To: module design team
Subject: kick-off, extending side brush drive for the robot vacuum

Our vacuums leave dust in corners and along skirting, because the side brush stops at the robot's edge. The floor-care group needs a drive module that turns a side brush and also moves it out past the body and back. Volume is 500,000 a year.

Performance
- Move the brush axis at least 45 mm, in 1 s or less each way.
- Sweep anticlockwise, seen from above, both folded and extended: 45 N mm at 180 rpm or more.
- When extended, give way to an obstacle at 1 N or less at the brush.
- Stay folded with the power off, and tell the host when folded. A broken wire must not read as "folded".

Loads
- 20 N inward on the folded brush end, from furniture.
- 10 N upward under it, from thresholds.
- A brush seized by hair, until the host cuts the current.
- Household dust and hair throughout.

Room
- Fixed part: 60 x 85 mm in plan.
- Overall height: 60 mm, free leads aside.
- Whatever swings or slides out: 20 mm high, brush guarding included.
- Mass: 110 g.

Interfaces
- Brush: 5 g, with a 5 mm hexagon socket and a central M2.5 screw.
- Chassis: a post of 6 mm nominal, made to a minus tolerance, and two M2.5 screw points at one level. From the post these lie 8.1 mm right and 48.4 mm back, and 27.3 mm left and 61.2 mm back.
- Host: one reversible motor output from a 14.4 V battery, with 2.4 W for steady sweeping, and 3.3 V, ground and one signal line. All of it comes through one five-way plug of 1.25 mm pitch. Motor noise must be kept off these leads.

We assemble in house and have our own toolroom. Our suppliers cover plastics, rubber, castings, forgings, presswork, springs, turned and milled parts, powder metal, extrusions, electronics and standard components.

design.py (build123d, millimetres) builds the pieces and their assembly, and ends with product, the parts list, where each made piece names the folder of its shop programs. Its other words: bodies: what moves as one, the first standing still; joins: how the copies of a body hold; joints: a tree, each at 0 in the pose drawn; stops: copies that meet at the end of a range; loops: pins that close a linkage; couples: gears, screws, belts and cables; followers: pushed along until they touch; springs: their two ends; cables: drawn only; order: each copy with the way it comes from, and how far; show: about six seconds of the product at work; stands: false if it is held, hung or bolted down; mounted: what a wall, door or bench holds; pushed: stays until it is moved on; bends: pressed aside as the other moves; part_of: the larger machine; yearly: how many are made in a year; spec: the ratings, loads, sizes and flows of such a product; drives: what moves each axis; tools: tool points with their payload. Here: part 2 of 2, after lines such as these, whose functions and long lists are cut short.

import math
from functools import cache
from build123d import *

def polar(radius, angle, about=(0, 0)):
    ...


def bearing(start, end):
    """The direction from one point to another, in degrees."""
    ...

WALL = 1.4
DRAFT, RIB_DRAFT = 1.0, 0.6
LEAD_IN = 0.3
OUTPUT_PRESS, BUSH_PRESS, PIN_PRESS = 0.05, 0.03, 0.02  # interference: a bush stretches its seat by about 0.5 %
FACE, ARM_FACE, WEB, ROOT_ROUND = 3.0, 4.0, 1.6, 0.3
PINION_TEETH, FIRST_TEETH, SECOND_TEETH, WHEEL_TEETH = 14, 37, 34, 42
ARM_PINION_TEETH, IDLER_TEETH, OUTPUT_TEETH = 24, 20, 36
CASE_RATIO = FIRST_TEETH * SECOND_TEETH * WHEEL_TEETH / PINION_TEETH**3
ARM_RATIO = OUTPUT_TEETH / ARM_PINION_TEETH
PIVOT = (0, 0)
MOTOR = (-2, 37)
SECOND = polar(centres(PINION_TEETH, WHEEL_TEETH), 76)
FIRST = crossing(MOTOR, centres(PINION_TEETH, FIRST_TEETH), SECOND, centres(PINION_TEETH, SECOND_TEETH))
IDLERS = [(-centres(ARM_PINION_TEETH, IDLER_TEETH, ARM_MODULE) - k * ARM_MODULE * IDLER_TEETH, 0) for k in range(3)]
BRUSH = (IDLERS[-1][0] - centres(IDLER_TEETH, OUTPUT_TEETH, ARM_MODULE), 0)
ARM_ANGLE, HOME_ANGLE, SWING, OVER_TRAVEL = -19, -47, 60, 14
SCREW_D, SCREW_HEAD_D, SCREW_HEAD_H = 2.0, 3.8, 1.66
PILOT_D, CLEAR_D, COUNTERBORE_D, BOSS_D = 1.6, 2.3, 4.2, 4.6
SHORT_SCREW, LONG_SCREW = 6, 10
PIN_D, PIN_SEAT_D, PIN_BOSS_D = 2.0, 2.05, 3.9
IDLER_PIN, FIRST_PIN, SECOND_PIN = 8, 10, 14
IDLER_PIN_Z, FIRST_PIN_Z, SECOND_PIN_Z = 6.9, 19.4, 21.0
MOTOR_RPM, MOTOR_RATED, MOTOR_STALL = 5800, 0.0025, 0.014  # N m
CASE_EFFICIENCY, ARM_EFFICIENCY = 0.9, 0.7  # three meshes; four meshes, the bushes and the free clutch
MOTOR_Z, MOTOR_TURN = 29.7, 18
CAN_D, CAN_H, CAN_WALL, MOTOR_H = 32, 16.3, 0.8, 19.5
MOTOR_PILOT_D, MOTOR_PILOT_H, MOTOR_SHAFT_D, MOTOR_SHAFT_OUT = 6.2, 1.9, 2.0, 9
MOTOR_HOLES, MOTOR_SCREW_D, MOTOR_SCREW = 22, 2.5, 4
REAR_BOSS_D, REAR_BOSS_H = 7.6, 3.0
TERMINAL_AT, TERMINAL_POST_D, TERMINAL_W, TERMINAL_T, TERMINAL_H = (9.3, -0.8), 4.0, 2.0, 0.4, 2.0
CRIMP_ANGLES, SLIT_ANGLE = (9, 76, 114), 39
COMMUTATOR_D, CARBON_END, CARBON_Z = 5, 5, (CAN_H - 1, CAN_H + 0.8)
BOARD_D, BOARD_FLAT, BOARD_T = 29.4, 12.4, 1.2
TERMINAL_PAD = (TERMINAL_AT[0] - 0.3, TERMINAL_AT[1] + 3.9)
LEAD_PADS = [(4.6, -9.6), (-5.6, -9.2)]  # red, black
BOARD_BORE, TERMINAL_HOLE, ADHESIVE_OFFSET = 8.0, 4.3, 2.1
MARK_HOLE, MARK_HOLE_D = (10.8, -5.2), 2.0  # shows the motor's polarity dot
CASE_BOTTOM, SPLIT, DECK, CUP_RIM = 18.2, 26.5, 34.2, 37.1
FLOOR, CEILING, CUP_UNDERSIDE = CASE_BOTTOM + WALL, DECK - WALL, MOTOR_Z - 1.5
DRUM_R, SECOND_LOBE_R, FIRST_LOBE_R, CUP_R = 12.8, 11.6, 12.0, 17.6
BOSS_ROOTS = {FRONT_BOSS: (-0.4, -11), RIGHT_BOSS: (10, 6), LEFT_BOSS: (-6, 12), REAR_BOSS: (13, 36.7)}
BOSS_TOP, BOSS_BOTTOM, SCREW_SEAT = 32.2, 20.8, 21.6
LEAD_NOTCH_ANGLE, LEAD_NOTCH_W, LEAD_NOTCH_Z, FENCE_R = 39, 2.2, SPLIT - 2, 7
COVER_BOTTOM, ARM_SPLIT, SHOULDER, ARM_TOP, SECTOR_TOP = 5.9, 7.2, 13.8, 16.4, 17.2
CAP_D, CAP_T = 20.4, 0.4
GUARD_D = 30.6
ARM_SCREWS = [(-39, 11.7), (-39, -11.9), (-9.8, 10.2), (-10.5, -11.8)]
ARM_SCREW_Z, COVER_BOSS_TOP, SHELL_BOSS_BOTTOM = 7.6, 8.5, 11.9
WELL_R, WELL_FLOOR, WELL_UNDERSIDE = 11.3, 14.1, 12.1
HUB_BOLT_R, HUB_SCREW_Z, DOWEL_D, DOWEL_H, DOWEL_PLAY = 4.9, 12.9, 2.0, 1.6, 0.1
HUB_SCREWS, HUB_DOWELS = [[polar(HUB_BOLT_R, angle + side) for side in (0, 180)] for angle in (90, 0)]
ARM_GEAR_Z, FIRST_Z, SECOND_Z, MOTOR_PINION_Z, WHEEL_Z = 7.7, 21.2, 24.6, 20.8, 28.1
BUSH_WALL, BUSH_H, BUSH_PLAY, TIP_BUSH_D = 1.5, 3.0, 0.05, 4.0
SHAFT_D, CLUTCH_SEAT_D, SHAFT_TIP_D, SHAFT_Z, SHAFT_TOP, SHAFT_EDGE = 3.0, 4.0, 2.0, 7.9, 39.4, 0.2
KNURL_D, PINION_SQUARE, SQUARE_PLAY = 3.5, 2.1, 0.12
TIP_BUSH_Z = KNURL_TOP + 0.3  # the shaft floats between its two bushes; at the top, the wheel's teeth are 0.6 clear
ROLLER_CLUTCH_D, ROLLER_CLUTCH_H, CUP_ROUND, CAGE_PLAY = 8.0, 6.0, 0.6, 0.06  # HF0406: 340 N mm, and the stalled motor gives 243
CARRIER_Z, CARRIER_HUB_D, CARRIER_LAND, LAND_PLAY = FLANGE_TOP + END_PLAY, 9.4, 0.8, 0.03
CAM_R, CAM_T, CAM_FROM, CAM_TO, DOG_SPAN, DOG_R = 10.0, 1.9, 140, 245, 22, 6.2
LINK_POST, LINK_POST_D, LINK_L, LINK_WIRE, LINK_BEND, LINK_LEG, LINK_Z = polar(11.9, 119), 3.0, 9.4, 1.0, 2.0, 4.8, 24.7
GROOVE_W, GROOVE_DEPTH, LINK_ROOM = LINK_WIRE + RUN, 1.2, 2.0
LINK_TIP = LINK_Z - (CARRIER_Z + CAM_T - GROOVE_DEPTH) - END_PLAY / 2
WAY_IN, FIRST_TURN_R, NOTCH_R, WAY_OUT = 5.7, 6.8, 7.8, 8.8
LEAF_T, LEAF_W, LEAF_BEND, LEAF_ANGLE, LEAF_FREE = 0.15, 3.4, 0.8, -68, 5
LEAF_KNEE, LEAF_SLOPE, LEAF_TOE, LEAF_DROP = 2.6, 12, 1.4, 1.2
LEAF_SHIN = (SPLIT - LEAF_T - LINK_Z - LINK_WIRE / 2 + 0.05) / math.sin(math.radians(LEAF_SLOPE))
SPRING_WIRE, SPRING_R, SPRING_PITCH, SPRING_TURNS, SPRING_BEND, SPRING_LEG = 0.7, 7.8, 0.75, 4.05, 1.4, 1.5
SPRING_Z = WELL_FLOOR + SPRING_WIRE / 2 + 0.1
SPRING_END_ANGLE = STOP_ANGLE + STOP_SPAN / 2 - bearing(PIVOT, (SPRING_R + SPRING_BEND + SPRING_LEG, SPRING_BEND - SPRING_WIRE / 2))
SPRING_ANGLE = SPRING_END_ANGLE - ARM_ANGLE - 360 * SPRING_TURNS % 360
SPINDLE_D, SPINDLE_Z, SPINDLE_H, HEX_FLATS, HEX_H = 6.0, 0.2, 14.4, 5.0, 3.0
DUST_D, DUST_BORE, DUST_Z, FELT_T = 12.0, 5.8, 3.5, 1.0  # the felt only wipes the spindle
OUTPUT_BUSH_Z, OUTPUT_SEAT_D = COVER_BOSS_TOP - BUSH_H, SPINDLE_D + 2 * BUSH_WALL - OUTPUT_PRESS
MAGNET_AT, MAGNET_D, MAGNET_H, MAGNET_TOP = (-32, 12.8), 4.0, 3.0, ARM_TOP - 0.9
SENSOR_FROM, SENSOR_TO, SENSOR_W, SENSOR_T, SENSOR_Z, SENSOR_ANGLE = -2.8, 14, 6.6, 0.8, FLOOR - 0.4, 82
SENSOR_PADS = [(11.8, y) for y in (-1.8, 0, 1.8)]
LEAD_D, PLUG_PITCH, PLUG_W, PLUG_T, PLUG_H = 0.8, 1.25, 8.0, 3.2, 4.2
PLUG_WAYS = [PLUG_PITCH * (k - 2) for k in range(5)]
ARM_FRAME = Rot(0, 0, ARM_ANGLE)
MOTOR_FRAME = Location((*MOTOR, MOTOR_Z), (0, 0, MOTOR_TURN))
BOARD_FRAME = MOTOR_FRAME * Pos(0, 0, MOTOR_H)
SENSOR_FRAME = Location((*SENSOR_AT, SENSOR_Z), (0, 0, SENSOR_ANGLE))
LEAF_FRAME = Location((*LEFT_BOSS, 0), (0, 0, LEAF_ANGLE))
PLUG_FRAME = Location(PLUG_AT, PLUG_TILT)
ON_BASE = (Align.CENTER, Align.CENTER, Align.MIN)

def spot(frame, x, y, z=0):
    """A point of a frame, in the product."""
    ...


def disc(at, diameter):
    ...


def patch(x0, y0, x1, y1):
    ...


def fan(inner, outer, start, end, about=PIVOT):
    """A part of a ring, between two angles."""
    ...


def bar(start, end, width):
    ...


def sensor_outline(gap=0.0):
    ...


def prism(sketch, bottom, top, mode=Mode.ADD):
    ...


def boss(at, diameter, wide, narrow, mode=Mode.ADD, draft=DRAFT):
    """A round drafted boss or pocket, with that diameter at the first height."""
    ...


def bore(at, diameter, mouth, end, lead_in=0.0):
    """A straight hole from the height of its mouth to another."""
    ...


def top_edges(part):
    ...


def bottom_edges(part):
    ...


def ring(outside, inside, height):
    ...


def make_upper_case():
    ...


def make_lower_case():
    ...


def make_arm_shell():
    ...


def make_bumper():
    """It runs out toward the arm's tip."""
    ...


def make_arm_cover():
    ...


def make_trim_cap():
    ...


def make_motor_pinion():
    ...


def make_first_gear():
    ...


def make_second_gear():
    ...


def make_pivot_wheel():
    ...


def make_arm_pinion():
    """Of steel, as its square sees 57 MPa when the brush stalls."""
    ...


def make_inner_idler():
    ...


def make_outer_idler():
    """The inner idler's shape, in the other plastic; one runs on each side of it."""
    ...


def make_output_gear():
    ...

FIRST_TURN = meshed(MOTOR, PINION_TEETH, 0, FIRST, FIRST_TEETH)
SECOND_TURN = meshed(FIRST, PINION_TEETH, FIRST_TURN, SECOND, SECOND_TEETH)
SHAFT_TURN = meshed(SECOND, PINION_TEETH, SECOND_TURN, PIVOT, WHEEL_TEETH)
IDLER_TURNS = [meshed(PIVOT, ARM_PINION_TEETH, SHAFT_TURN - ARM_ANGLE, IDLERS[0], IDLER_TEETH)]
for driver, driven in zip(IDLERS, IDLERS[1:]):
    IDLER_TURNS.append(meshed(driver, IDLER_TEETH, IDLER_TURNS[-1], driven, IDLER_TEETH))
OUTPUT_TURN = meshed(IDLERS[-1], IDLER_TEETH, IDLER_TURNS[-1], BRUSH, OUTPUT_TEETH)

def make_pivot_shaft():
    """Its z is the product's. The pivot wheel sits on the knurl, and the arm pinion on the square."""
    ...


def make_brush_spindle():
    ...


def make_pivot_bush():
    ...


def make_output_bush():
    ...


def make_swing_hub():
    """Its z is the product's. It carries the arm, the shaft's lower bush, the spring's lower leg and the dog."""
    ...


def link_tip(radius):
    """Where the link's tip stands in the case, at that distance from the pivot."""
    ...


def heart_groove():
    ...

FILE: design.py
def make_clutch_carrier():
    """A hub round the roller clutch, with a land that runs on the shaft, and the latch's cam."""
    top = CARRIER_LAND + ROLLER_CLUTCH_H
    with BuildPart() as cam:
        with BuildSketch():
            add(fan(CLUTCH_SEAT_D, CAM_R, CAM_FROM, CAM_TO))
            fillet(vertices(), 0.5)
        extrude(amount=CAM_T)
    with BuildPart() as part:
        boss(PIVOT, CARRIER_HUB_D + 0.15, 0, top, draft=RIB_DRAFT)
        add(cam.part)
        prism(heart_groove(), CAM_T - GROOVE_DEPTH, CAM_T, Mode.SUBTRACT)
        bore(PIVOT, ROLLER_CLUTCH_D - PIN_PRESS, top, CARRIER_LAND, LEAD_IN / 2)
        bore(PIVOT, CLUTCH_SEAT_D + LAND_PLAY, CARRIER_LAND, 0)
    return part.part


def make_latch_link():
    """A staple: its long leg turns in the case's post, and its short one runs just over the groove's floor."""
    with BuildPart() as part:
        with BuildLine():
            path = FilletPolyline((0, 0, -LINK_LEG), (0, 0, 0), (LINK_L, 0, 0), (LINK_L, 0, -LINK_TIP), radius=LINK_BEND)
        with BuildSketch(Plane.XY.offset(-LINK_LEG)):
            Circle(LINK_WIRE / 2)
        sweep(path=path)
    return part.part


def make_latch_leaf():
    knee = (LEAF_KNEE, LEAF_T / 2)
    heel = polar(LEAF_SHIN, -LEAF_SLOPE, knee)
    toe = polar(LEAF_TOE, LEAF_SLOPE, heel)
    with BuildPart() as part:
        with BuildSketch(Plane.XZ):
            with BuildLine():
                FilletPolyline((-LEAF_W / 2, knee[1]), knee, heel, toe, radius=LEAF_BEND + LEAF_T / 2)
            trace(line_width=LEAF_T)
        extrude(amount=LEAF_W / 2, both=True)
        prism(bar(PIVOT, (toe[0] + 1, 0), LEAF_W) - disc(PIVOT, CLEAR_D), -LEAF_SHIN, 1, Mode.INTERSECT)
    return part.part


def make_dust_washer():
    return ring(DUST_D, DUST_BORE, FELT_T)


def make_return_spring():
    """Right-handed, so that it winds up as the arm folds. The lower leg is bent inward and the upper one outward."""
    with BuildPart() as part:
        with BuildLine():
            coil = Helix(SPRING_PITCH, SPRING_PITCH * SPRING_TURNS, SPRING_R)
        with BuildSketch(Plane(coil @ 0, z_dir=coil % 0)):
            Circle(SPRING_WIRE / 2)
        sweep(is_frenet=True)
        for end, way in ((0, -1), (1, 1)):
            at, heading = coil @ end, coil % end * way
            leg = Vector(at.X, at.Y).normalized() * way
            corner = at + (heading + leg) * SPRING_BEND
            with BuildLine():
                TangentArc(at, corner, tangent=heading)
                Line(corner, corner + leg * SPRING_LEG)
            with BuildSketch(Plane(at, z_dir=heading)):
                Circle(SPRING_WIRE / 2)
            sweep()
    return part.part


# ---------------------------------------------------------------- boards


def both_sides(at):
    return [at, (-at[0], -at[1])]


def make_motor_board():
    with BuildPart() as part:
        with BuildSketch():
            Circle(BOARD_D / 2)
            add(patch(-BOARD_D, -BOARD_D, -BOARD_FLAT, BOARD_D), mode=Mode.SUBTRACT)
            Circle(BOARD_BORE / 2, mode=Mode.SUBTRACT)
            with Locations(*both_sides(TERMINAL_AT)):
                Circle(TERMINAL_HOLE / 2, mode=Mode.SUBTRACT)
            with Locations(MARK_HOLE):
                Circle(MARK_HOLE_D / 2, mode=Mode.SUBTRACT)
        extrude(amount=BOARD_T)
    return part.part


def make_sensor_board():
    with BuildPart() as part:
        prism(sensor_outline(), 0, SENSOR_T)
    return part.part


# ---------------------------------------------------------------- bought parts


def make_motor_can():
    with BuildPart() as part:
        Cylinder(CAN_D / 2, CAN_H, align=ON_BASE)
        fillet(bottom_edges(part), CAN_WALL)
        bore(PIVOT, CAN_D - 2 * CAN_WALL, CAN_H, CAN_WALL)
        prism(disc(PIVOT, MOTOR_PILOT_D), -MOTOR_PILOT_H, 2)
        bore(PIVOT, MOTOR_SHAFT_D + 0.04, -MOTOR_PILOT_H, 2)
        for at in both_sides((MOTOR_HOLES / 2, 0)):
            prism(disc(at, 4), 0, 2.4)
            bore(at, MOTOR_SCREW_D, 0, 2.4)
        # Stakes, in the notches of the end cap
        for angle in (crimp + side for crimp in CRIMP_ANGLES for side in (0, 180)):
            prism(patch(CAN_D / 2 - 1.5, -0.7, CAN_D / 2 - 0.2, 0.7).rotate(Axis.Z, angle), CAN_H, CAN_H + 0.6)
    return part.part


def make_motor_magnet():
    with BuildPart() as part:
        prism(fan(11.5, CAN_D / 2 - CAN_WALL, -65, 65), 3.2, 14)
    return part.part


def make_motor_rotor():
    with BuildPart() as part:
        prism(disc(PIVOT, MOTOR_SHAFT_D), -MOTOR_SHAFT_OUT, MOTOR_H + REAR_BOSS_H + 0.3)
        chamfer(part.edges().filter_by(GeomType.CIRCLE), 0.25)
        # Spacer, three wound poles and the commutator
        prism(disc(PIVOT, 4), 2.1, MOTOR_H - 1.6)
        prism(disc(PIVOT, COMMUTATOR_D), 5.5, MOTOR_H - 2)
        for angle in (0, 120, 240):
            prism(fan(9.6, 11, angle - 50, angle + 50), 5.5, 11.5)
            prism(patch(0, -1.3, 10, 1.3).rotate(Axis.Z, angle), 5.5, 11.5)
            prism(patch(3.2, -3.6, 8.6, 3.6).rotate(Axis.Z, angle), 3.6, 13.4)
    return part.part


def terminal_blade():
    x, y = TERMINAL_AT
    return patch(x - TERMINAL_W / 2, y + 1, x + TERMINAL_W / 2, y + 1 + TERMINAL_T)


def make_motor_end_cap():
    with BuildPart() as rear_boss:
        prism(disc(PIVOT, REAR_BOSS_D), MOTOR_H, MOTOR_H + REAR_BOSS_H)
        fillet(top_edges(rear_boss), 0.5)
    with BuildPart() as part:
        prism(disc(PIVOT, CAN_D), CAN_H, MOTOR_H)
        fillet(top_edges(part), 0.9)
        prism(disc(PIVOT, CAN_D - 2 * CAN_WALL), CAN_H - 1.5, CAN_H)
        bore(PIVOT, CAN_D - 7, CAN_H - 1.5, MOTOR_H - 1.5)
        add(rear_boss.part)
        bore(PIVOT, MOTOR_SHAFT_D + 0.04, CAN_H, MOTOR_H + REAR_BOSS_H)
        for side, at in zip((0, 180), both_sides(TERMINAL_AT)):
            prism(disc(at, TERMINAL_POST_D), MOTOR_H, MOTOR_H + BOARD_T)
            prism(terminal_blade().rotate(Axis.Z, side), CAN_H, MOTOR_H + BOARD_T, Mode.SUBTRACT)
            # Notches where the can is staked, and a slit
            for angle in CRIMP_ANGLES:
                prism(patch(CAN_D / 2 - 1.8, -1.3, CAN_D, 1.3).rotate(Axis.Z, angle + side), CAN_H, MOTOR_H, Mode.SUBTRACT)
            prism(patch(CAN_D / 2 - 0.8, -0.2, CAN_D, 0.2).rotate(Axis.Z, SLIT_ANGLE + side), CAN_H, MOTOR_H, Mode.SUBTRACT)
    return part.part


def make_motor_terminal():
    y = TERMINAL_AT[1] + 1
    with BuildPart() as part:
        prism(terminal_blade(), CAN_H - 1, MOTOR_H + TERMINAL_H)
        # Brush arm
        prism(patch(CARBON_END, y, TERMINAL_AT[0], y + TERMINAL_T), *CARBON_Z)
    return part.part


def make_motor_carbon():
    with BuildPart() as part:
        prism(patch(COMMUTATOR_D / 2 + 0.02, -0.8, CARBON_END, 0.8), *CARBON_Z)
    return part.part


def bead(diameter, height):
    with BuildPart() as part:
        with BuildSketch(Plane.XZ):
            Ellipse(diameter / 2, height)
            Rectangle(diameter, height, align=(Align.MIN, Align.MIN), mode=Mode.INTERSECT)
        revolve(axis=Axis.Z)
    return part.part


def make_terminal_solder():
    """In the board's frame, on its top face."""
    with BuildPart() as part:
        with Locations((TERMINAL_PAD[0], TERMINAL_PAD[1] - 1, 0)):
            add(bead(5, 1.7))
        prism(terminal_blade(), 0, TERMINAL_H - BOARD_T, Mode.SUBTRACT)
    return part.part


def make_lead_solder():
    return bead(2.8, 1.2)


def make_lead_adhesive():
    with BuildPart() as part:
        with Locations((ADHESIVE_OFFSET, 0, 0)):
            add(bead(4, 1.6))
        add(make_lead_solder(), mode=Mode.SUBTRACT)
    return part.part


def make_sensor_adhesive():
    """A bead across the three leads, which takes a pull off their joints."""
    with BuildPart() as part:
        prism(bar(SENSOR_PADS[0], SENSOR_PADS[-1], 2.8), 0, 1.4)
        fillet(top_edges(part), 1.0)
    return part.part


def make_plug():
    """Five ways at 1.25 pitch; the leads enter at z = 0, and it mates toward -z."""
    with BuildPart() as part:
        prism(patch(-PLUG_W / 2 + 0.6, -PLUG_T / 2, PLUG_W / 2 - 0.6, PLUG_T / 2), -PLUG_H, 0)
        prism(patch(-PLUG_W / 2, -PLUG_T / 2, PLUG_W / 2, PLUG_T / 2), -1, 0)
        for x in PLUG_WAYS:
            prism(patch(x - 0.45, -0.6, x + 0.45, 0.6), -2, 0, Mode.SUBTRACT)
            prism(patch(x - 0.3, -0.3, x + 0.3, 0.3), -PLUG_H, -2.6, Mode.SUBTRACT)
            prism(patch(x - 0.35, -PLUG_T / 2, x + 0.35, -PLUG_T / 2 + 0.5), -3.5, -1.7, Mode.SUBTRACT)
        for x in (-2.9, 2.9):
            prism(patch(x - 0.25, PLUG_T / 2, x + 0.25, PLUG_T / 2 + 0.4), -PLUG_H, 0)
    return part.part


def make_arm_magnet():
    with BuildPart() as part:
        Cylinder(MAGNET_D / 2, MAGNET_H, align=ON_BASE)
        chamfer(part.edges().filter_by(GeomType.CIRCLE), 0.2)
    return part.part


def make_roller_clutch():
    """The cup and the cage, without the sprung rollers that bear on the shaft"""
    with BuildPart() as part:
        Cylinder(ROLLER_CLUTCH_D / 2, ROLLER_CLUTCH_H, align=ON_BASE)
        fillet(part.edges().filter_by(GeomType.CIRCLE), CUP_ROUND)
        Hole((CLUTCH_SEAT_D + CAGE_PLAY) / 2)
    return part.part


def make_tip_bush():
    with BuildPart() as part:
        add(ring(TIP_BUSH_D, SHAFT_TIP_D + BUSH_PLAY, BUSH_H))
        chamfer(part.edges().filter_by(GeomType.CIRCLE), 0.15)
    return part.part


def make_pin(length):
    with BuildPart() as part:
        Cylinder(PIN_D / 2, length, align=ON_BASE)
        chamfer(part.edges().filter_by(GeomType.CIRCLE), 0.2)
    return part.part


def make_screw(diameter, length, head_d, head_h, point):
    """A pan head screw with a cross recess."""
    with BuildPart() as part:
        Cylinder(head_d / 2, head_h, align=ON_BASE)
        fillet(top_edges(part), 0.4 * head_h)
        prism(disc(PIVOT, diameter), point - length, 0)
        boss(PIVOT, diameter, point - length, -length, draft=26)
        for angle in (0, 90):
            prism(patch(-0.28 * head_d, -0.25, 0.28 * head_d, 0.25).rotate(Axis.Z, angle), head_h / 2, head_h, Mode.SUBTRACT)
    return part.part


# ---------------------------------------------------------------- assembly


def at_height(at, z, turn=0):
    return Location((*at, z), (0, 0, turn))


def from_below(at, z, turn=0):
    return at_height(at, z, turn) * Rot(180, 0, 0)


def arm_gear_at(at, turn):
    return ARM_FRAME * from_below(at, ARM_GEAR_Z + ARM_FACE, turn)


SPRING_FRAME = at_height(PIVOT, SPRING_Z, ARM_ANGLE + SPRING_ANGLE)


if __name__ == "__main__":
    short_screw = make_screw(SCREW_D, SHORT_SCREW, SCREW_HEAD_D, SCREW_HEAD_H, 1.6)
    long_screw = make_screw(SCREW_D, LONG_SCREW, SCREW_HEAD_D, SCREW_HEAD_H, 1.6)
    motor_screw = make_screw(MOTOR_SCREW_D, MOTOR_SCREW, 5, 2.1, 0.3)
    idler_pin, outer_idler, output_bush = make_pin(IDLER_PIN), make_outer_idler(), make_output_bush()
    magnet, terminal, carbon = make_motor_magnet(), make_motor_terminal(), make_motor_carbon()
    terminal_solder, lead_solder, lead_adhesive = make_terminal_solder(), make_lead_solder(), make_lead_adhesive()
    sides = [Rot(0, 0, side) for side in (0, 180)]
    assembly = Compound(children=[
        Location() * make_lower_case(),  # Lower case-1
        Location() * make_upper_case(),  # Upper case-1
        *[from_below(at, SCREW_SEAT) * long_screw for at in BOSS_ROOTS],  # Case screw
        MOTOR_FRAME * make_motor_can(),  # Motor can-1
        MOTOR_FRAME * make_motor_end_cap(),  # Motor end cap-1
        MOTOR_FRAME * make_motor_rotor(),  # Motor rotor-1
        *[MOTOR_FRAME * side * magnet for side in sides],  # Motor magnet
        *[MOTOR_FRAME * side * terminal for side in sides],  # Motor terminal
        *[MOTOR_FRAME * side * carbon for side in sides],  # Motor carbon
        *[MOTOR_FRAME * side * from_below((MOTOR_HOLES / 2, 0), CUP_UNDERSIDE - MOTOR_Z) * motor_screw for side in sides],  # Motor screw
        BOARD_FRAME * make_motor_board(),  # Motor board-1
        *[BOARD_FRAME * side * Pos(0, 0, BOARD_T) * terminal_solder for side in sides],  # Terminal solder
        *[BOARD_FRAME * at_height(pad, BOARD_T) * lead_solder for pad in LEAD_PADS],  # Lead solder
        *[BOARD_FRAME * at_height(pad, BOARD_T, turn) * lead_adhesive for pad, turn in zip(LEAD_PADS, (180, 0))],  # Lead adhesive
        PLUG_FRAME * make_plug(),  # Plug-1
        SENSOR_FRAME * make_sensor_board(),  # Sensor board-1
        SENSOR_FRAME * Pos(0, 0, SENSOR_T) * make_sensor_adhesive(),  # Sensor adhesive-1
        at_height(MOTOR, MOTOR_PINION_Z) * make_motor_pinion(),  # Motor pinion-1
        at_height(FIRST, FIRST_PIN_Z) * make_pin(FIRST_PIN),  # First pin-1
        at_height(FIRST, FIRST_Z, FIRST_TURN) * make_first_gear(),  # First gear-1
        at_height(SECOND, SECOND_PIN_Z) * make_pin(SECOND_PIN),  # Second pin-1
        at_height(SECOND, SECOND_Z, SECOND_TURN) * make_second_gear(),  # Second gear-1
        at_height(PIVOT, 0, SHAFT_TURN) * make_pivot_shaft(),  # Pivot shaft-1
        at_height(PIVOT, WHEEL_Z, SHAFT_TURN) * make_pivot_wheel(),  # Pivot wheel-1
        at_height(PIVOT, TIP_BUSH_Z) * make_tip_bush(),  # Tip bush-1
        at_height(PIVOT, CARRIER_Z, ARM_ANGLE) * make_clutch_carrier(),  # Clutch carrier-1
        at_height(PIVOT, CARRIER_Z + CARRIER_LAND) * make_roller_clutch(),  # Roller clutch-1
        at_height(LINK_POST, LINK_Z, bearing(LINK_POST, link_tip(WAY_IN))) * make_latch_link(),  # Latch link-1
        LEAF_FRAME * Pos(0, 0, SPLIT - LEAF_T) * make_latch_leaf(),  # Latch leaf-1
        ARM_FRAME * make_swing_hub(),  # Swing hub-1
        at_height(PIVOT, WELL_FLOOR) * make_pivot_bush(),  # Pivot bush-1
        SPRING_FRAME * make_return_spring(),  # Return spring-1
        at_height(PIVOT, ARM_GEAR_Z, SHAFT_TURN) * make_arm_pinion(),  # Arm pinion-1
        ARM_FRAME * make_arm_shell(),  # Arm shell-1
        ARM_FRAME * make_bumper(),  # Bumper-1
        ARM_FRAME * make_arm_cover(),  # Arm cover-1
        ARM_FRAME * at_height(BRUSH, ARM_TOP - CAP_T) * make_trim_cap(),  # Trim cap-1
        ARM_FRAME * at_height(MAGNET_AT, MAGNET_TOP - MAGNET_H) * make_arm_magnet(),  # Arm magnet-1
        *[ARM_FRAME * from_below(at, z) * short_screw for spots, z in ((HUB_SCREWS, HUB_SCREW_Z), (ARM_SCREWS, ARM_SCREW_Z)) for at in spots],  # Short screw
        *[ARM_FRAME * at_height(at, IDLER_PIN_Z) * idler_pin for at in IDLERS],  # Idler pin
        arm_gear_at(IDLERS[1], IDLER_TURNS[1]) * make_inner_idler(),  # Inner idler-1
        *[arm_gear_at(IDLERS[k], IDLER_TURNS[k]) * outer_idler for k in (0, 2)],  # Outer idler
        arm_gear_at(BRUSH, OUTPUT_TURN) * make_output_gear(),  # Output gear-1
        ARM_FRAME * at_height(BRUSH, SPINDLE_Z, OUTPUT_TURN) * make_brush_spindle(),  # Brush spindle-1
        *[ARM_FRAME * at_height(BRUSH, z) * output_bush for z in (OUTPUT_BUSH_Z, SHELL_BOSS_BOTTOM)],  # Output bush
        ARM_FRAME * at_height(BRUSH, DUST_Z) * make_dust_washer(),  # Dust washer-1
    ])


# ---------------------------------------------------------------- product

UP, DOWN = [0, 0, 1], [0, 0, -1]
MOTOR_NAME = "carbon-brush DC motor, 500 size, 12 V 2.4 W, 5800 rpm, 2.5 mN m, 2 mm shaft with knurled end"
CLUTCH_NAME = "one-way roller clutch HF0406-KF, 4 x 8 x 6, 0.34 N m"
IDLER_PINS = [f"Idler pin-{k}" for k in (1, 2, 3)]
SOLDER_NAME, ADHESIVE_NAME = "solder SnAg3Cu0.5", "UV-curing wire-tacking adhesive"
SPRING_END_FRAME = at_height(PIVOT, SPRING_Z + SPRING_PITCH * SPRING_TURNS, SPRING_END_ANGLE)
HOME = HOME_ANGLE - ARM_ANGLE
IN, OUT = HOME - OVER_TRAVEL, HOME + SWING
LINK_SWING = math.floor(bearing(LINK_POST, link_tip(WAY_OUT)) - bearing(LINK_POST, link_tip(WAY_IN)))
SHAFT_RATED = MOTOR_RATED * CASE_RATIO * CASE_EFFICIENCY


def made(name, material, finish, **more):
    return {name: {"folder": name.lower().replace(" ", "_"), "material": material, "finish": finish, **more}}


def hinge(name, on, moves, at, **more):
    return {"name": name, "type": "hinge", "on": on, "moves": moves, "at": list(at), "axis": UP, **more}


def mesh(follows, drive, teeth, drive_teeth, gear, drive_gear):
    return {"follows": follows, "drive": drive, "ratio": -drive_teeth / teeth, "between": [gear, drive_gear]}


def put(way, travel, *copies):
    return {"put": list(copies), "from": way, "travel": travel}


def pose(swing, turns, seconds, **more):
    """The arm's place, and how far the shaft has run on past it; while the arm swings, the two turn as one."""
    return {"move": {"swing": swing, "pivot shaft": swing + 360 * turns}, "seconds": seconds, **more}


def group(name, first, *steps):
    return {"group": name, "steps": [{"put": [first]}, *steps]}


def lead(colour, start, bundle, end, phase, lay):
    """One lead of a twisted bundle: it winds round the bundle's line at the radius lay, a turn in 11 mm."""
    line = Spline(*bundle)
    count = round(line.length / 2.2)
    points, side = [], Vector(1, 0, 0)
    for k in range(count + 1):
        along = line % (k / count)
        side = (side - along * side.dot(along)).normalized()
        turn = math.radians(phase + 72 * k)
        points.append(line @ (k / count) + (side * math.cos(turn) + along.cross(side) * math.sin(turn)) * lay)
    points = [*map(Vector, start), *points, *map(Vector, end)]
    ways = [(b - a).normalized() for a, b in zip(points[:1] + points, points[1:] + points[-1:])]
    return {"d": LEAD_D, "finish": colour, "through": [["case", list(p), list(w)] for p, w in zip(points, ways)]}


def plug_way(k):
    return [spot(PLUG_FRAME, PLUG_WAYS[k], 0, z) for z in (2, -1)]


MOTOR_BUNDLE = [(2.2, 27.6, 53.8), (4.8, 30, 57), (6.8, 33, 59.2), (11, 36, 60.4), (15.3, 38.5, 58.4), (18.2, 39.5, 54.6)]
SENSOR_BUNDLE = [
    (21.8, 42.5, 51), (20.5, 45.5, 46), (18.8, 44.6, 38), (17.8, 46.8, 33),
    *((*polar(CUP_R + reach, LEAD_NOTCH_ANGLE, MOTOR), LEAD_NOTCH_Z + rise) for reach, rise in ((4, 4.4), (2.8, 2), (0.4, 1), (-1.8, 1))),
    (*polar(12.5, 52, MOTOR), 24.4), (*polar(12.5, 80, MOTOR), 23), (*polar(14, 108, MOTOR), 22), spot(SENSOR_FRAME, SENSOR_TO + 2.4, -0.6, 2.2),
]
MOTOR_LEADS = [
    lead(colour, [spot(BOARD_FRAME, *pad, BOARD_T + 0.3)], MOTOR_BUNDLE, plug_way(k), 180 * k, 0.45)
    for k, (colour, pad) in enumerate(zip(("red plastic", "black plastic"), LEAD_PADS))
]
SENSOR_LEADS = [
    lead(colour, plug_way(k + 2)[::-1], SENSOR_BUNDLE, [spot(SENSOR_FRAME, *pad, SENSOR_T + LEAD_D / 2)], 120 * k, 0.5)
    for k, (colour, pad) in enumerate(zip(("black plastic", "red plastic", "white plastic"), SENSOR_PADS))
]

product = {
    "name": "Extending side brush drive module",
    "yearly": 500000,
    "part_of": "robot vacuum cleaner",
    "stands": False,
    "mounted": ["Lower case-1", "Upper case-1"],
    "pieces": {
        **made("Upper case", "PC-ABS", "black plastic"),
        **made("Lower case", "PC-ABS", "black plastic"),
        **made("Arm shell", "ABS", "#ececee plastic"),
        **made("Arm cover", "ABS", "black plastic"),
        **made("Bumper", "TPU", "#dcdce2 plastic"),
        **made("Trim cap", "aluminium 5052-H32", "aluminium"),
        **made("Motor pinion", "acetal (POM)", "white plastic"),
        **made("First gear", "PA6", "#e8e0c8 plastic"),
        **made("Second gear", "acetal (POM)", "white plastic"),
        **made("Pivot wheel", "PA6-GF30", "#e8e0c8 plastic"),
        **made("Arm pinion", "sintered steel", "steel"),
        **made("Inner idler", "acetal (POM)", "white plastic"),
        **made("Outer idler", "PA6-GF30", "#e8e0c8 plastic"),
        **made("Output gear", "acetal (POM)", "white plastic"),
        **made("Swing hub", "acetal (POM)", "white plastic"),
        **made("Clutch carrier", "zinc", "zinc"),
        **made("Latch link", "stainless spring steel 301", "stainless steel"),
        **made("Latch leaf", "stainless spring steel 301", "stainless steel", flexible=True),
        **made("Pivot shaft", "bearing steel 100Cr6", "steel"),
        **made("Brush spindle", "stainless steel 304", "stainless steel"),
        **made("Pivot bush", "sintered bronze", "bronze"),
        **made("Output bush", "sintered bronze", "bronze"),
        **made("Dust washer", "felt", "grey felt"),
        **made("Return spring", "stainless spring steel 301", "stainless steel", flexible=True),
        **made("Motor board", "FR4", "#1f8a55 plastic"),
        **made("Sensor board", "FR4", "#1f8a55 plastic"),
        "Motor can": {
            "bought": MOTOR_NAME, "finish": "zinc steel", "material": "steel", "grams": 13,
            "threads": [{"male": False, "d": MOTOR_SCREW_D, "pitch": 0.45, "from": [*at, 0], "to": [*at, 2.4]} for at in both_sides((MOTOR_HOLES / 2, 0))],
        },
        "Motor end cap": {"bought": MOTOR_NAME, "finish": "#e9e5d6 plastic", "material": "PA6", "grams": 2},
        "Motor rotor": {"bought": MOTOR_NAME, "finish": "steel", "material": "steel", "grams": 11.5},
        "Motor magnet": {"bought": MOTOR_NAME, "finish": "dark grey paint", "material": "ferrite", "grams": 5},
        "Motor terminal": {"bought": MOTOR_NAME, "finish": "brass", "material": "brass", "grams": 0.06},
        "Motor carbon": {"bought": MOTOR_NAME, "finish": "dark grey paint", "material": "graphite", "grams": 0.02},
        "Terminal solder": {"bought": SOLDER_NAME + ", terminal joint", "finish": "tin", "material": "tin", "grams": 0.15},
        "Lead solder": {"bought": SOLDER_NAME + ", lead joint", "finish": "tin", "material": "tin", "grams": 0.04},
        "Lead adhesive": {"bought": ADHESIVE_NAME, "finish": "#1c3f8f plastic", "material": "resin", "grams": 0.02},
        "Sensor adhesive": {"bought": ADHESIVE_NAME, "finish": "#1c3f8f plastic", "material": "resin", "grams": 0.03},
        "Plug": {"bought": "crimp plug, 5 ways, 1.25 mm pitch, keyed, 50 V 1.5 A", "finish": "#e9e5d0 plastic", "material": "PA6", "grams": 0.2},
        "Roller clutch": {"bought": CLUTCH_NAME, "finish": "steel", "material": "steel", "grams": 1},
        "Tip bush": {"bought": "oiled sintered bronze bush ISO 2795, 2 x 4 x 3", "finish": "bronze", "material": "sintered bronze", "grams": 0.18},
        "Arm magnet": {"bought": f"MAGNET {MAGNET_D:g}x{MAGNET_H:g}"},
        "First pin": {"bought": f"ISO2338 2x{FIRST_PIN}"},
        "Second pin": {"bought": f"ISO2338 2x{SECOND_PIN}"},
        "Idler pin": {"bought": f"ISO2338 2x{IDLER_PIN}"},
        "Case screw": {"bought": f"TAPPING 2x{LONG_SCREW}"},
        "Short screw": {"bought": f"TAPPING 2x{SHORT_SCREW}"},
        "Motor screw": {"bought": f"ISO7045 M2.5x{MOTOR_SCREW}"},
    },
    "bodies": {
        "case": ["Lower case-1"],
        "arm": [
            "Arm shell-1", "Bumper-1", "Arm cover-1", "Trim cap-1", "Swing hub-1", "Arm magnet-1", "Dust washer-1",
            "Pivot bush-1", "Output bush-1", "Output bush-2", *IDLER_PINS, *(f"Short screw-{k}" for k in range(1, 7)),
        ],
        "rotor": ["Motor rotor-1", "Motor pinion-1"],
        "first gear": ["First gear-1"],
        "second gear": ["Second gear-1"],
        "pivot shaft": ["Pivot shaft-1", "Pivot wheel-1"],
        "arm pinion": ["Arm pinion-1"],
        "carrier": ["Clutch carrier-1", "Roller clutch-1"],
        "link": ["Latch link-1"],
        "first idler": ["Outer idler-1"],
        "second idler": ["Inner idler-1"],
        "third idler": ["Outer idler-2"],
        "spindle": ["Brush spindle-1", "Output gear-1"],
    },
    "joins": [
        ["Bumper-1", "Arm shell-1", "overmould"],
        ["Trim cap-1", "Arm shell-1", "glue"],
        ["Dust washer-1", "Arm cover-1", "glue"],
        ["Arm magnet-1", "Arm shell-1", "glue"],
        # Bushes and pins are a light press only, as each is shut in at both ends; each pin also rests in the facing half
        ["Pivot bush-1", "Swing hub-1", "press"],
        ["Tip bush-1", "Upper case-1", "press"],
        ["Output bush-1", "Arm cover-1", "press"],
        ["Output bush-2", "Arm shell-1", "press"],
        *[[pin, "Arm shell-1", "press"] for pin in IDLER_PINS],
        ["First pin-1", "Lower case-1", "press"],
        ["Second pin-1", "Lower case-1", "press"],
        ["Roller clutch-1", "Clutch carrier-1", "press"],
        # These three hold on knurls, which are drawn plain
        ["Motor pinion-1", "Motor rotor-1", "press"],
        ["Pivot wheel-1", "Pivot shaft-1", "overmould"],
        ["Output gear-1", "Brush spindle-1", "overmould"],
        ["Sensor adhesive-1", "Sensor board-1", "glue"],
        *[[f"Terminal solder-{k}", other, "solder"] for k in (1, 2) for other in (f"Motor terminal-{k}", "Motor board-1")],
        *[[f"Lead solder-{k}", "Motor board-1", "solder"] for k in (1, 2)],
        *[[f"Lead adhesive-{k}", "Motor board-1", "glue"] for k in (1, 2)],
    ],
    # The roller clutch locks the carrier to the pivot shaft when that turns clockwise, seen from above. So the arm follows the
    # shaft out no faster than that turns, and the shaft runs on alone once the arm is on its stop or in the latch.
    # "carrier" is the gap that opens at the dog when an obstacle folds the arm.
    "joints": [
        hinge("swing", "case", "arm", (*PIVOT, CASE_BOTTOM), range=[IN, OUT]),
        hinge("pivot shaft", "case", "pivot shaft", (*PIVOT, CASE_BOTTOM), after={"swing": OUT}),
        hinge("second gear", "case", "second gear", (*SECOND, SECOND_Z)),
        hinge("first gear", "case", "first gear", (*FIRST, FIRST_Z)),
        hinge("motor", "case", "rotor", (*MOTOR, MOTOR_Z)),
        hinge("arm pinion", "arm", "arm pinion", (*PIVOT, ARM_GEAR_Z)),
        *[hinge(name, "arm", name, spot(ARM_FRAME, *at, ARM_GEAR_Z)) for name, at in zip(("first idler", "second idler", "third idler"), IDLERS)],
        hinge("brush", "arm", "spindle", spot(ARM_FRAME, *BRUSH, ARM_GEAR_Z)),
        hinge("carrier", "arm", "carrier", (*PIVOT, CARRIER_Z), range=[0, OUT + 1]),
        hinge("latch", "case", "link", (*LINK_POST, LINK_Z), range=[LINK_SWING, 0], holds_by=["Latch leaf-1", "Latch link-1"]),
    ],
    "stops": [{"joint": "swing", "at": end, "between": ["Arm shell-1", "Lower case-1"]} for end in (IN, OUT)],
    # A flat of the square ties the pinion to the shaft, so the arm's gears turn with the shaft's angle less the swing's
    "loops": [{"between": ["pivot shaft", "arm pinion"], "at": [*polar(PINION_SQUARE / 2, SHAFT_TURN), ARM_GEAR_Z + FACE / 2], "axis": UP}],
    "couples": [
        mesh("second gear", "pivot shaft", PINION_TEETH, WHEEL_TEETH, "Second gear-1", "Pivot wheel-1"),
        mesh("first gear", "second gear", PINION_TEETH, SECOND_TEETH, "First gear-1", "Second gear-1"),
        mesh("motor", "first gear", PINION_TEETH, FIRST_TEETH, "Motor pinion-1", "First gear-1"),
        mesh("first idler", "arm pinion", IDLER_TEETH, ARM_PINION_TEETH, "Outer idler-1", "Arm pinion-1"),
        mesh("second idler", "first idler", IDLER_TEETH, IDLER_TEETH, "Inner idler-1", "Outer idler-1"),
        mesh("third idler", "second idler", IDLER_TEETH, IDLER_TEETH, "Outer idler-2", "Inner idler-1"),
        mesh("brush", "third idler", OUTPUT_TEETH, IDLER_TEETH, "Output gear-1", "Outer idler-2"),
    ],
    "followers": [{"joint": "latch", "between": ["Latch link-1", "Clutch carrier-1"], "pushed": True}],
    "bends": [["Latch leaf-1", "Latch link-1"]],

    "springs": [{
        "copy": "Return spring-1",
        "from": ["case", spot(SPRING_END_FRAME, SPRING_R + SPRING_BEND + SPRING_LEG, SPRING_BEND)],
        "to": ["arm", spot(SPRING_FRAME, SPRING_R - SPRING_BEND - SPRING_LEG, -SPRING_BEND)],
    }],
    # The one motor drives the pivot shaft. Forward, that gives the brush 201 rpm, 45 N mm running and 255 stalled;
    # in reverse it folds the arm, against 36 N mm of spring at most.
    "drives": [{
        "joint": "pivot shaft", "by": ["Motor can-1", "Motor rotor-1"], "speed": round(6 * MOTOR_RPM / CASE_RATIO),
        "rated": round(SHAFT_RATED, 3), "peak": round(SHAFT_RATED * MOTOR_STALL / MOTOR_RATED, 3),
    }],
    "tools": [{"on": "Brush spindle-1", "at": spot(ARM_FRAME, *BRUSH, SPINDLE_Z), "payload_kg": 0.005}],
    # Motor rail: 12 V by pulse width from the host's 14.4 V battery and H-bridge, 0.2 A running, 1.17 A stalled; plug ways
    #   1 (red) and 2 (black), twisted pair to the motor board, through its two chokes to the motor's terminals.
    # Sensor rail: 3.3 V, 4 mA from the host; plug ways 3 (black, ground), 4 (red, 3.3 V) and 5 (white, low at home, so
    #   that a broken lead reads "not home"), through the notch in the case's seam to the sensor board. At both boards
    #   a bead of adhesive relieves the joints.
    # To fold or release the arm, the host reverses the pivot shaft at 150 degrees a second at most, held by the motor's
    #   back-EMF, until 0.5 A shows the stop, and starts forward as gently.
    # There is no brake, encoder or stop button: the host cuts the H-bridge on overcurrent, on lift or on a swing timeout.
    "cables": MOTOR_LEADS + SENSOR_LEADS,
    "order": [
        {"put": ["Lower case-1"]},
        put(UP, 12, "First pin-1", "Second pin-1"),
        group("sensor", "Sensor board-1", put(UP, 5, "Sensor adhesive-1")),
        put(UP, 12, "@sensor"),
        group("hub", "Swing hub-1", put(DOWN, 6, "Pivot bush-1")),
        put(UP, 18, "@hub"),
        group("carrier", "Clutch carrier-1", put(UP, 8, "Roller clutch-1")),
        put(UP, 16, "@carrier"),
        put(UP, 12, "Latch link-1"),
        put(UP, 8, "Latch leaf-1"),
        put(UP, 16, "First gear-1"),
        put(UP, 14, "Second gear-1"),
        group("shaft", "Pivot shaft-1", put(UP, 14, "Pivot wheel-1")),
        put(UP, 30, "@shaft"),
        group(
            "motor", "Upper case-1",
            put(DOWN, 14, "Tip bush-1"),
            put(UP, 22, "Motor can-1", "Motor end cap-1", "Motor rotor-1", *(f"Motor {name}-{k}" for name in ("magnet", "terminal", "carbon") for k in (1, 2))),
            put(DOWN, 14, "Motor screw-1", "Motor screw-2"),
            put(DOWN, 8, "Motor pinion-1"),
            put(UP, 6, "Motor board-1"),
            put(UP, 5, "Terminal solder-1", "Terminal solder-2"),
        ),
        put(UP, 22, "@motor"),
        put(DOWN, 26, "Case screw-1", "Case screw-2", "Case screw-3", "Case screw-4"),
        put(UP, 5, "Lead solder-1", "Lead solder-2"),
        put(UP, 5, "Lead adhesive-1", "Lead adhesive-2"),
        # The hub stands out of the closed case, and the latch can hold it at home. With the spring's upper leg on the stop,
        # the lower one is wound round in the open until it drops into the hub's slot. The arm then finds the hub clocked.
        put(DOWN, 14, "Return spring-1"),
        group(
            "shell", "Arm shell-1",
            put(spot(ARM_FRAME, 0, -1), 15, "Bumper-1"),
            put(UP, 8, "Trim cap-1"),
            put(DOWN, 12, "Arm magnet-1", "Output bush-2", *IDLER_PINS),
        ),
        put(DOWN, 18, "@shell"),
        put(DOWN, 14, "Short screw-1", "Short screw-2"),
        put(DOWN, 8, "Arm pinion-1"),
        put(DOWN, 8, "Outer idler-1", "Outer idler-2"),
        put(DOWN, 8, "Inner idler-1"),
        group("output", "Brush spindle-1", put(UP, 8, "Output gear-1")),
        put(DOWN, 12, "@output"),
        group("cover", "Arm cover-1", put(UP, 6, "Output bush-1"), put(DOWN, 8, "Dust washer-1")),
        put(DOWN, 12, "@cover"),
        put(DOWN, 16, "Short screw-3", "Short screw-4", "Short screw-5", "Short screw-6"),
        put(UP, 15, "Plug-1"),
    ],
    # A pulse latches the arm at home, where it sweeps; the next lets it out, where it sweeps the same way round.
    "show": [
        pose(IN, 0, 0.6), pose(HOME, 0, 0.3), pose(HOME, 4, 1.4, steady=True),
        pose(IN, 4, 0.3), pose(OUT, 4, 0.9), pose(OUT, 9, 1.8, steady=True),
        pose(0, 9, 0.7),
    ],
    "spec": {
        "grams": 90,
        "volts": 14.4,
        "watts": 2.4,
        "work": [{
            "drive": "pivot shaft", "by": "motor", "rated": round(1000 * SHAFT_RATED),
            "out": "brush", "travel": round(360 / ARM_RATIO), "newtons": round(1000 * SHAFT_RATED * ARM_RATIO * ARM_EFFICIENCY),
        }],
        # The robot pushes the folded arm against furniture, and rides its guard ring up a threshold
        "loads": [
            {"on": "Arm shell-1", "newtons": 20, "way": spot(ARM_FRAME, 0, 1), "at": spot(ARM_FRAME, BRUSH[0], -16, ARM_GEAR_Z)},
            {"on": "Arm cover-1", "newtons": 10, "way": UP, "at": spot(ARM_FRAME, BRUSH[0], WALL / 2 - GUARD_D / 2)},
        ],
    },
}
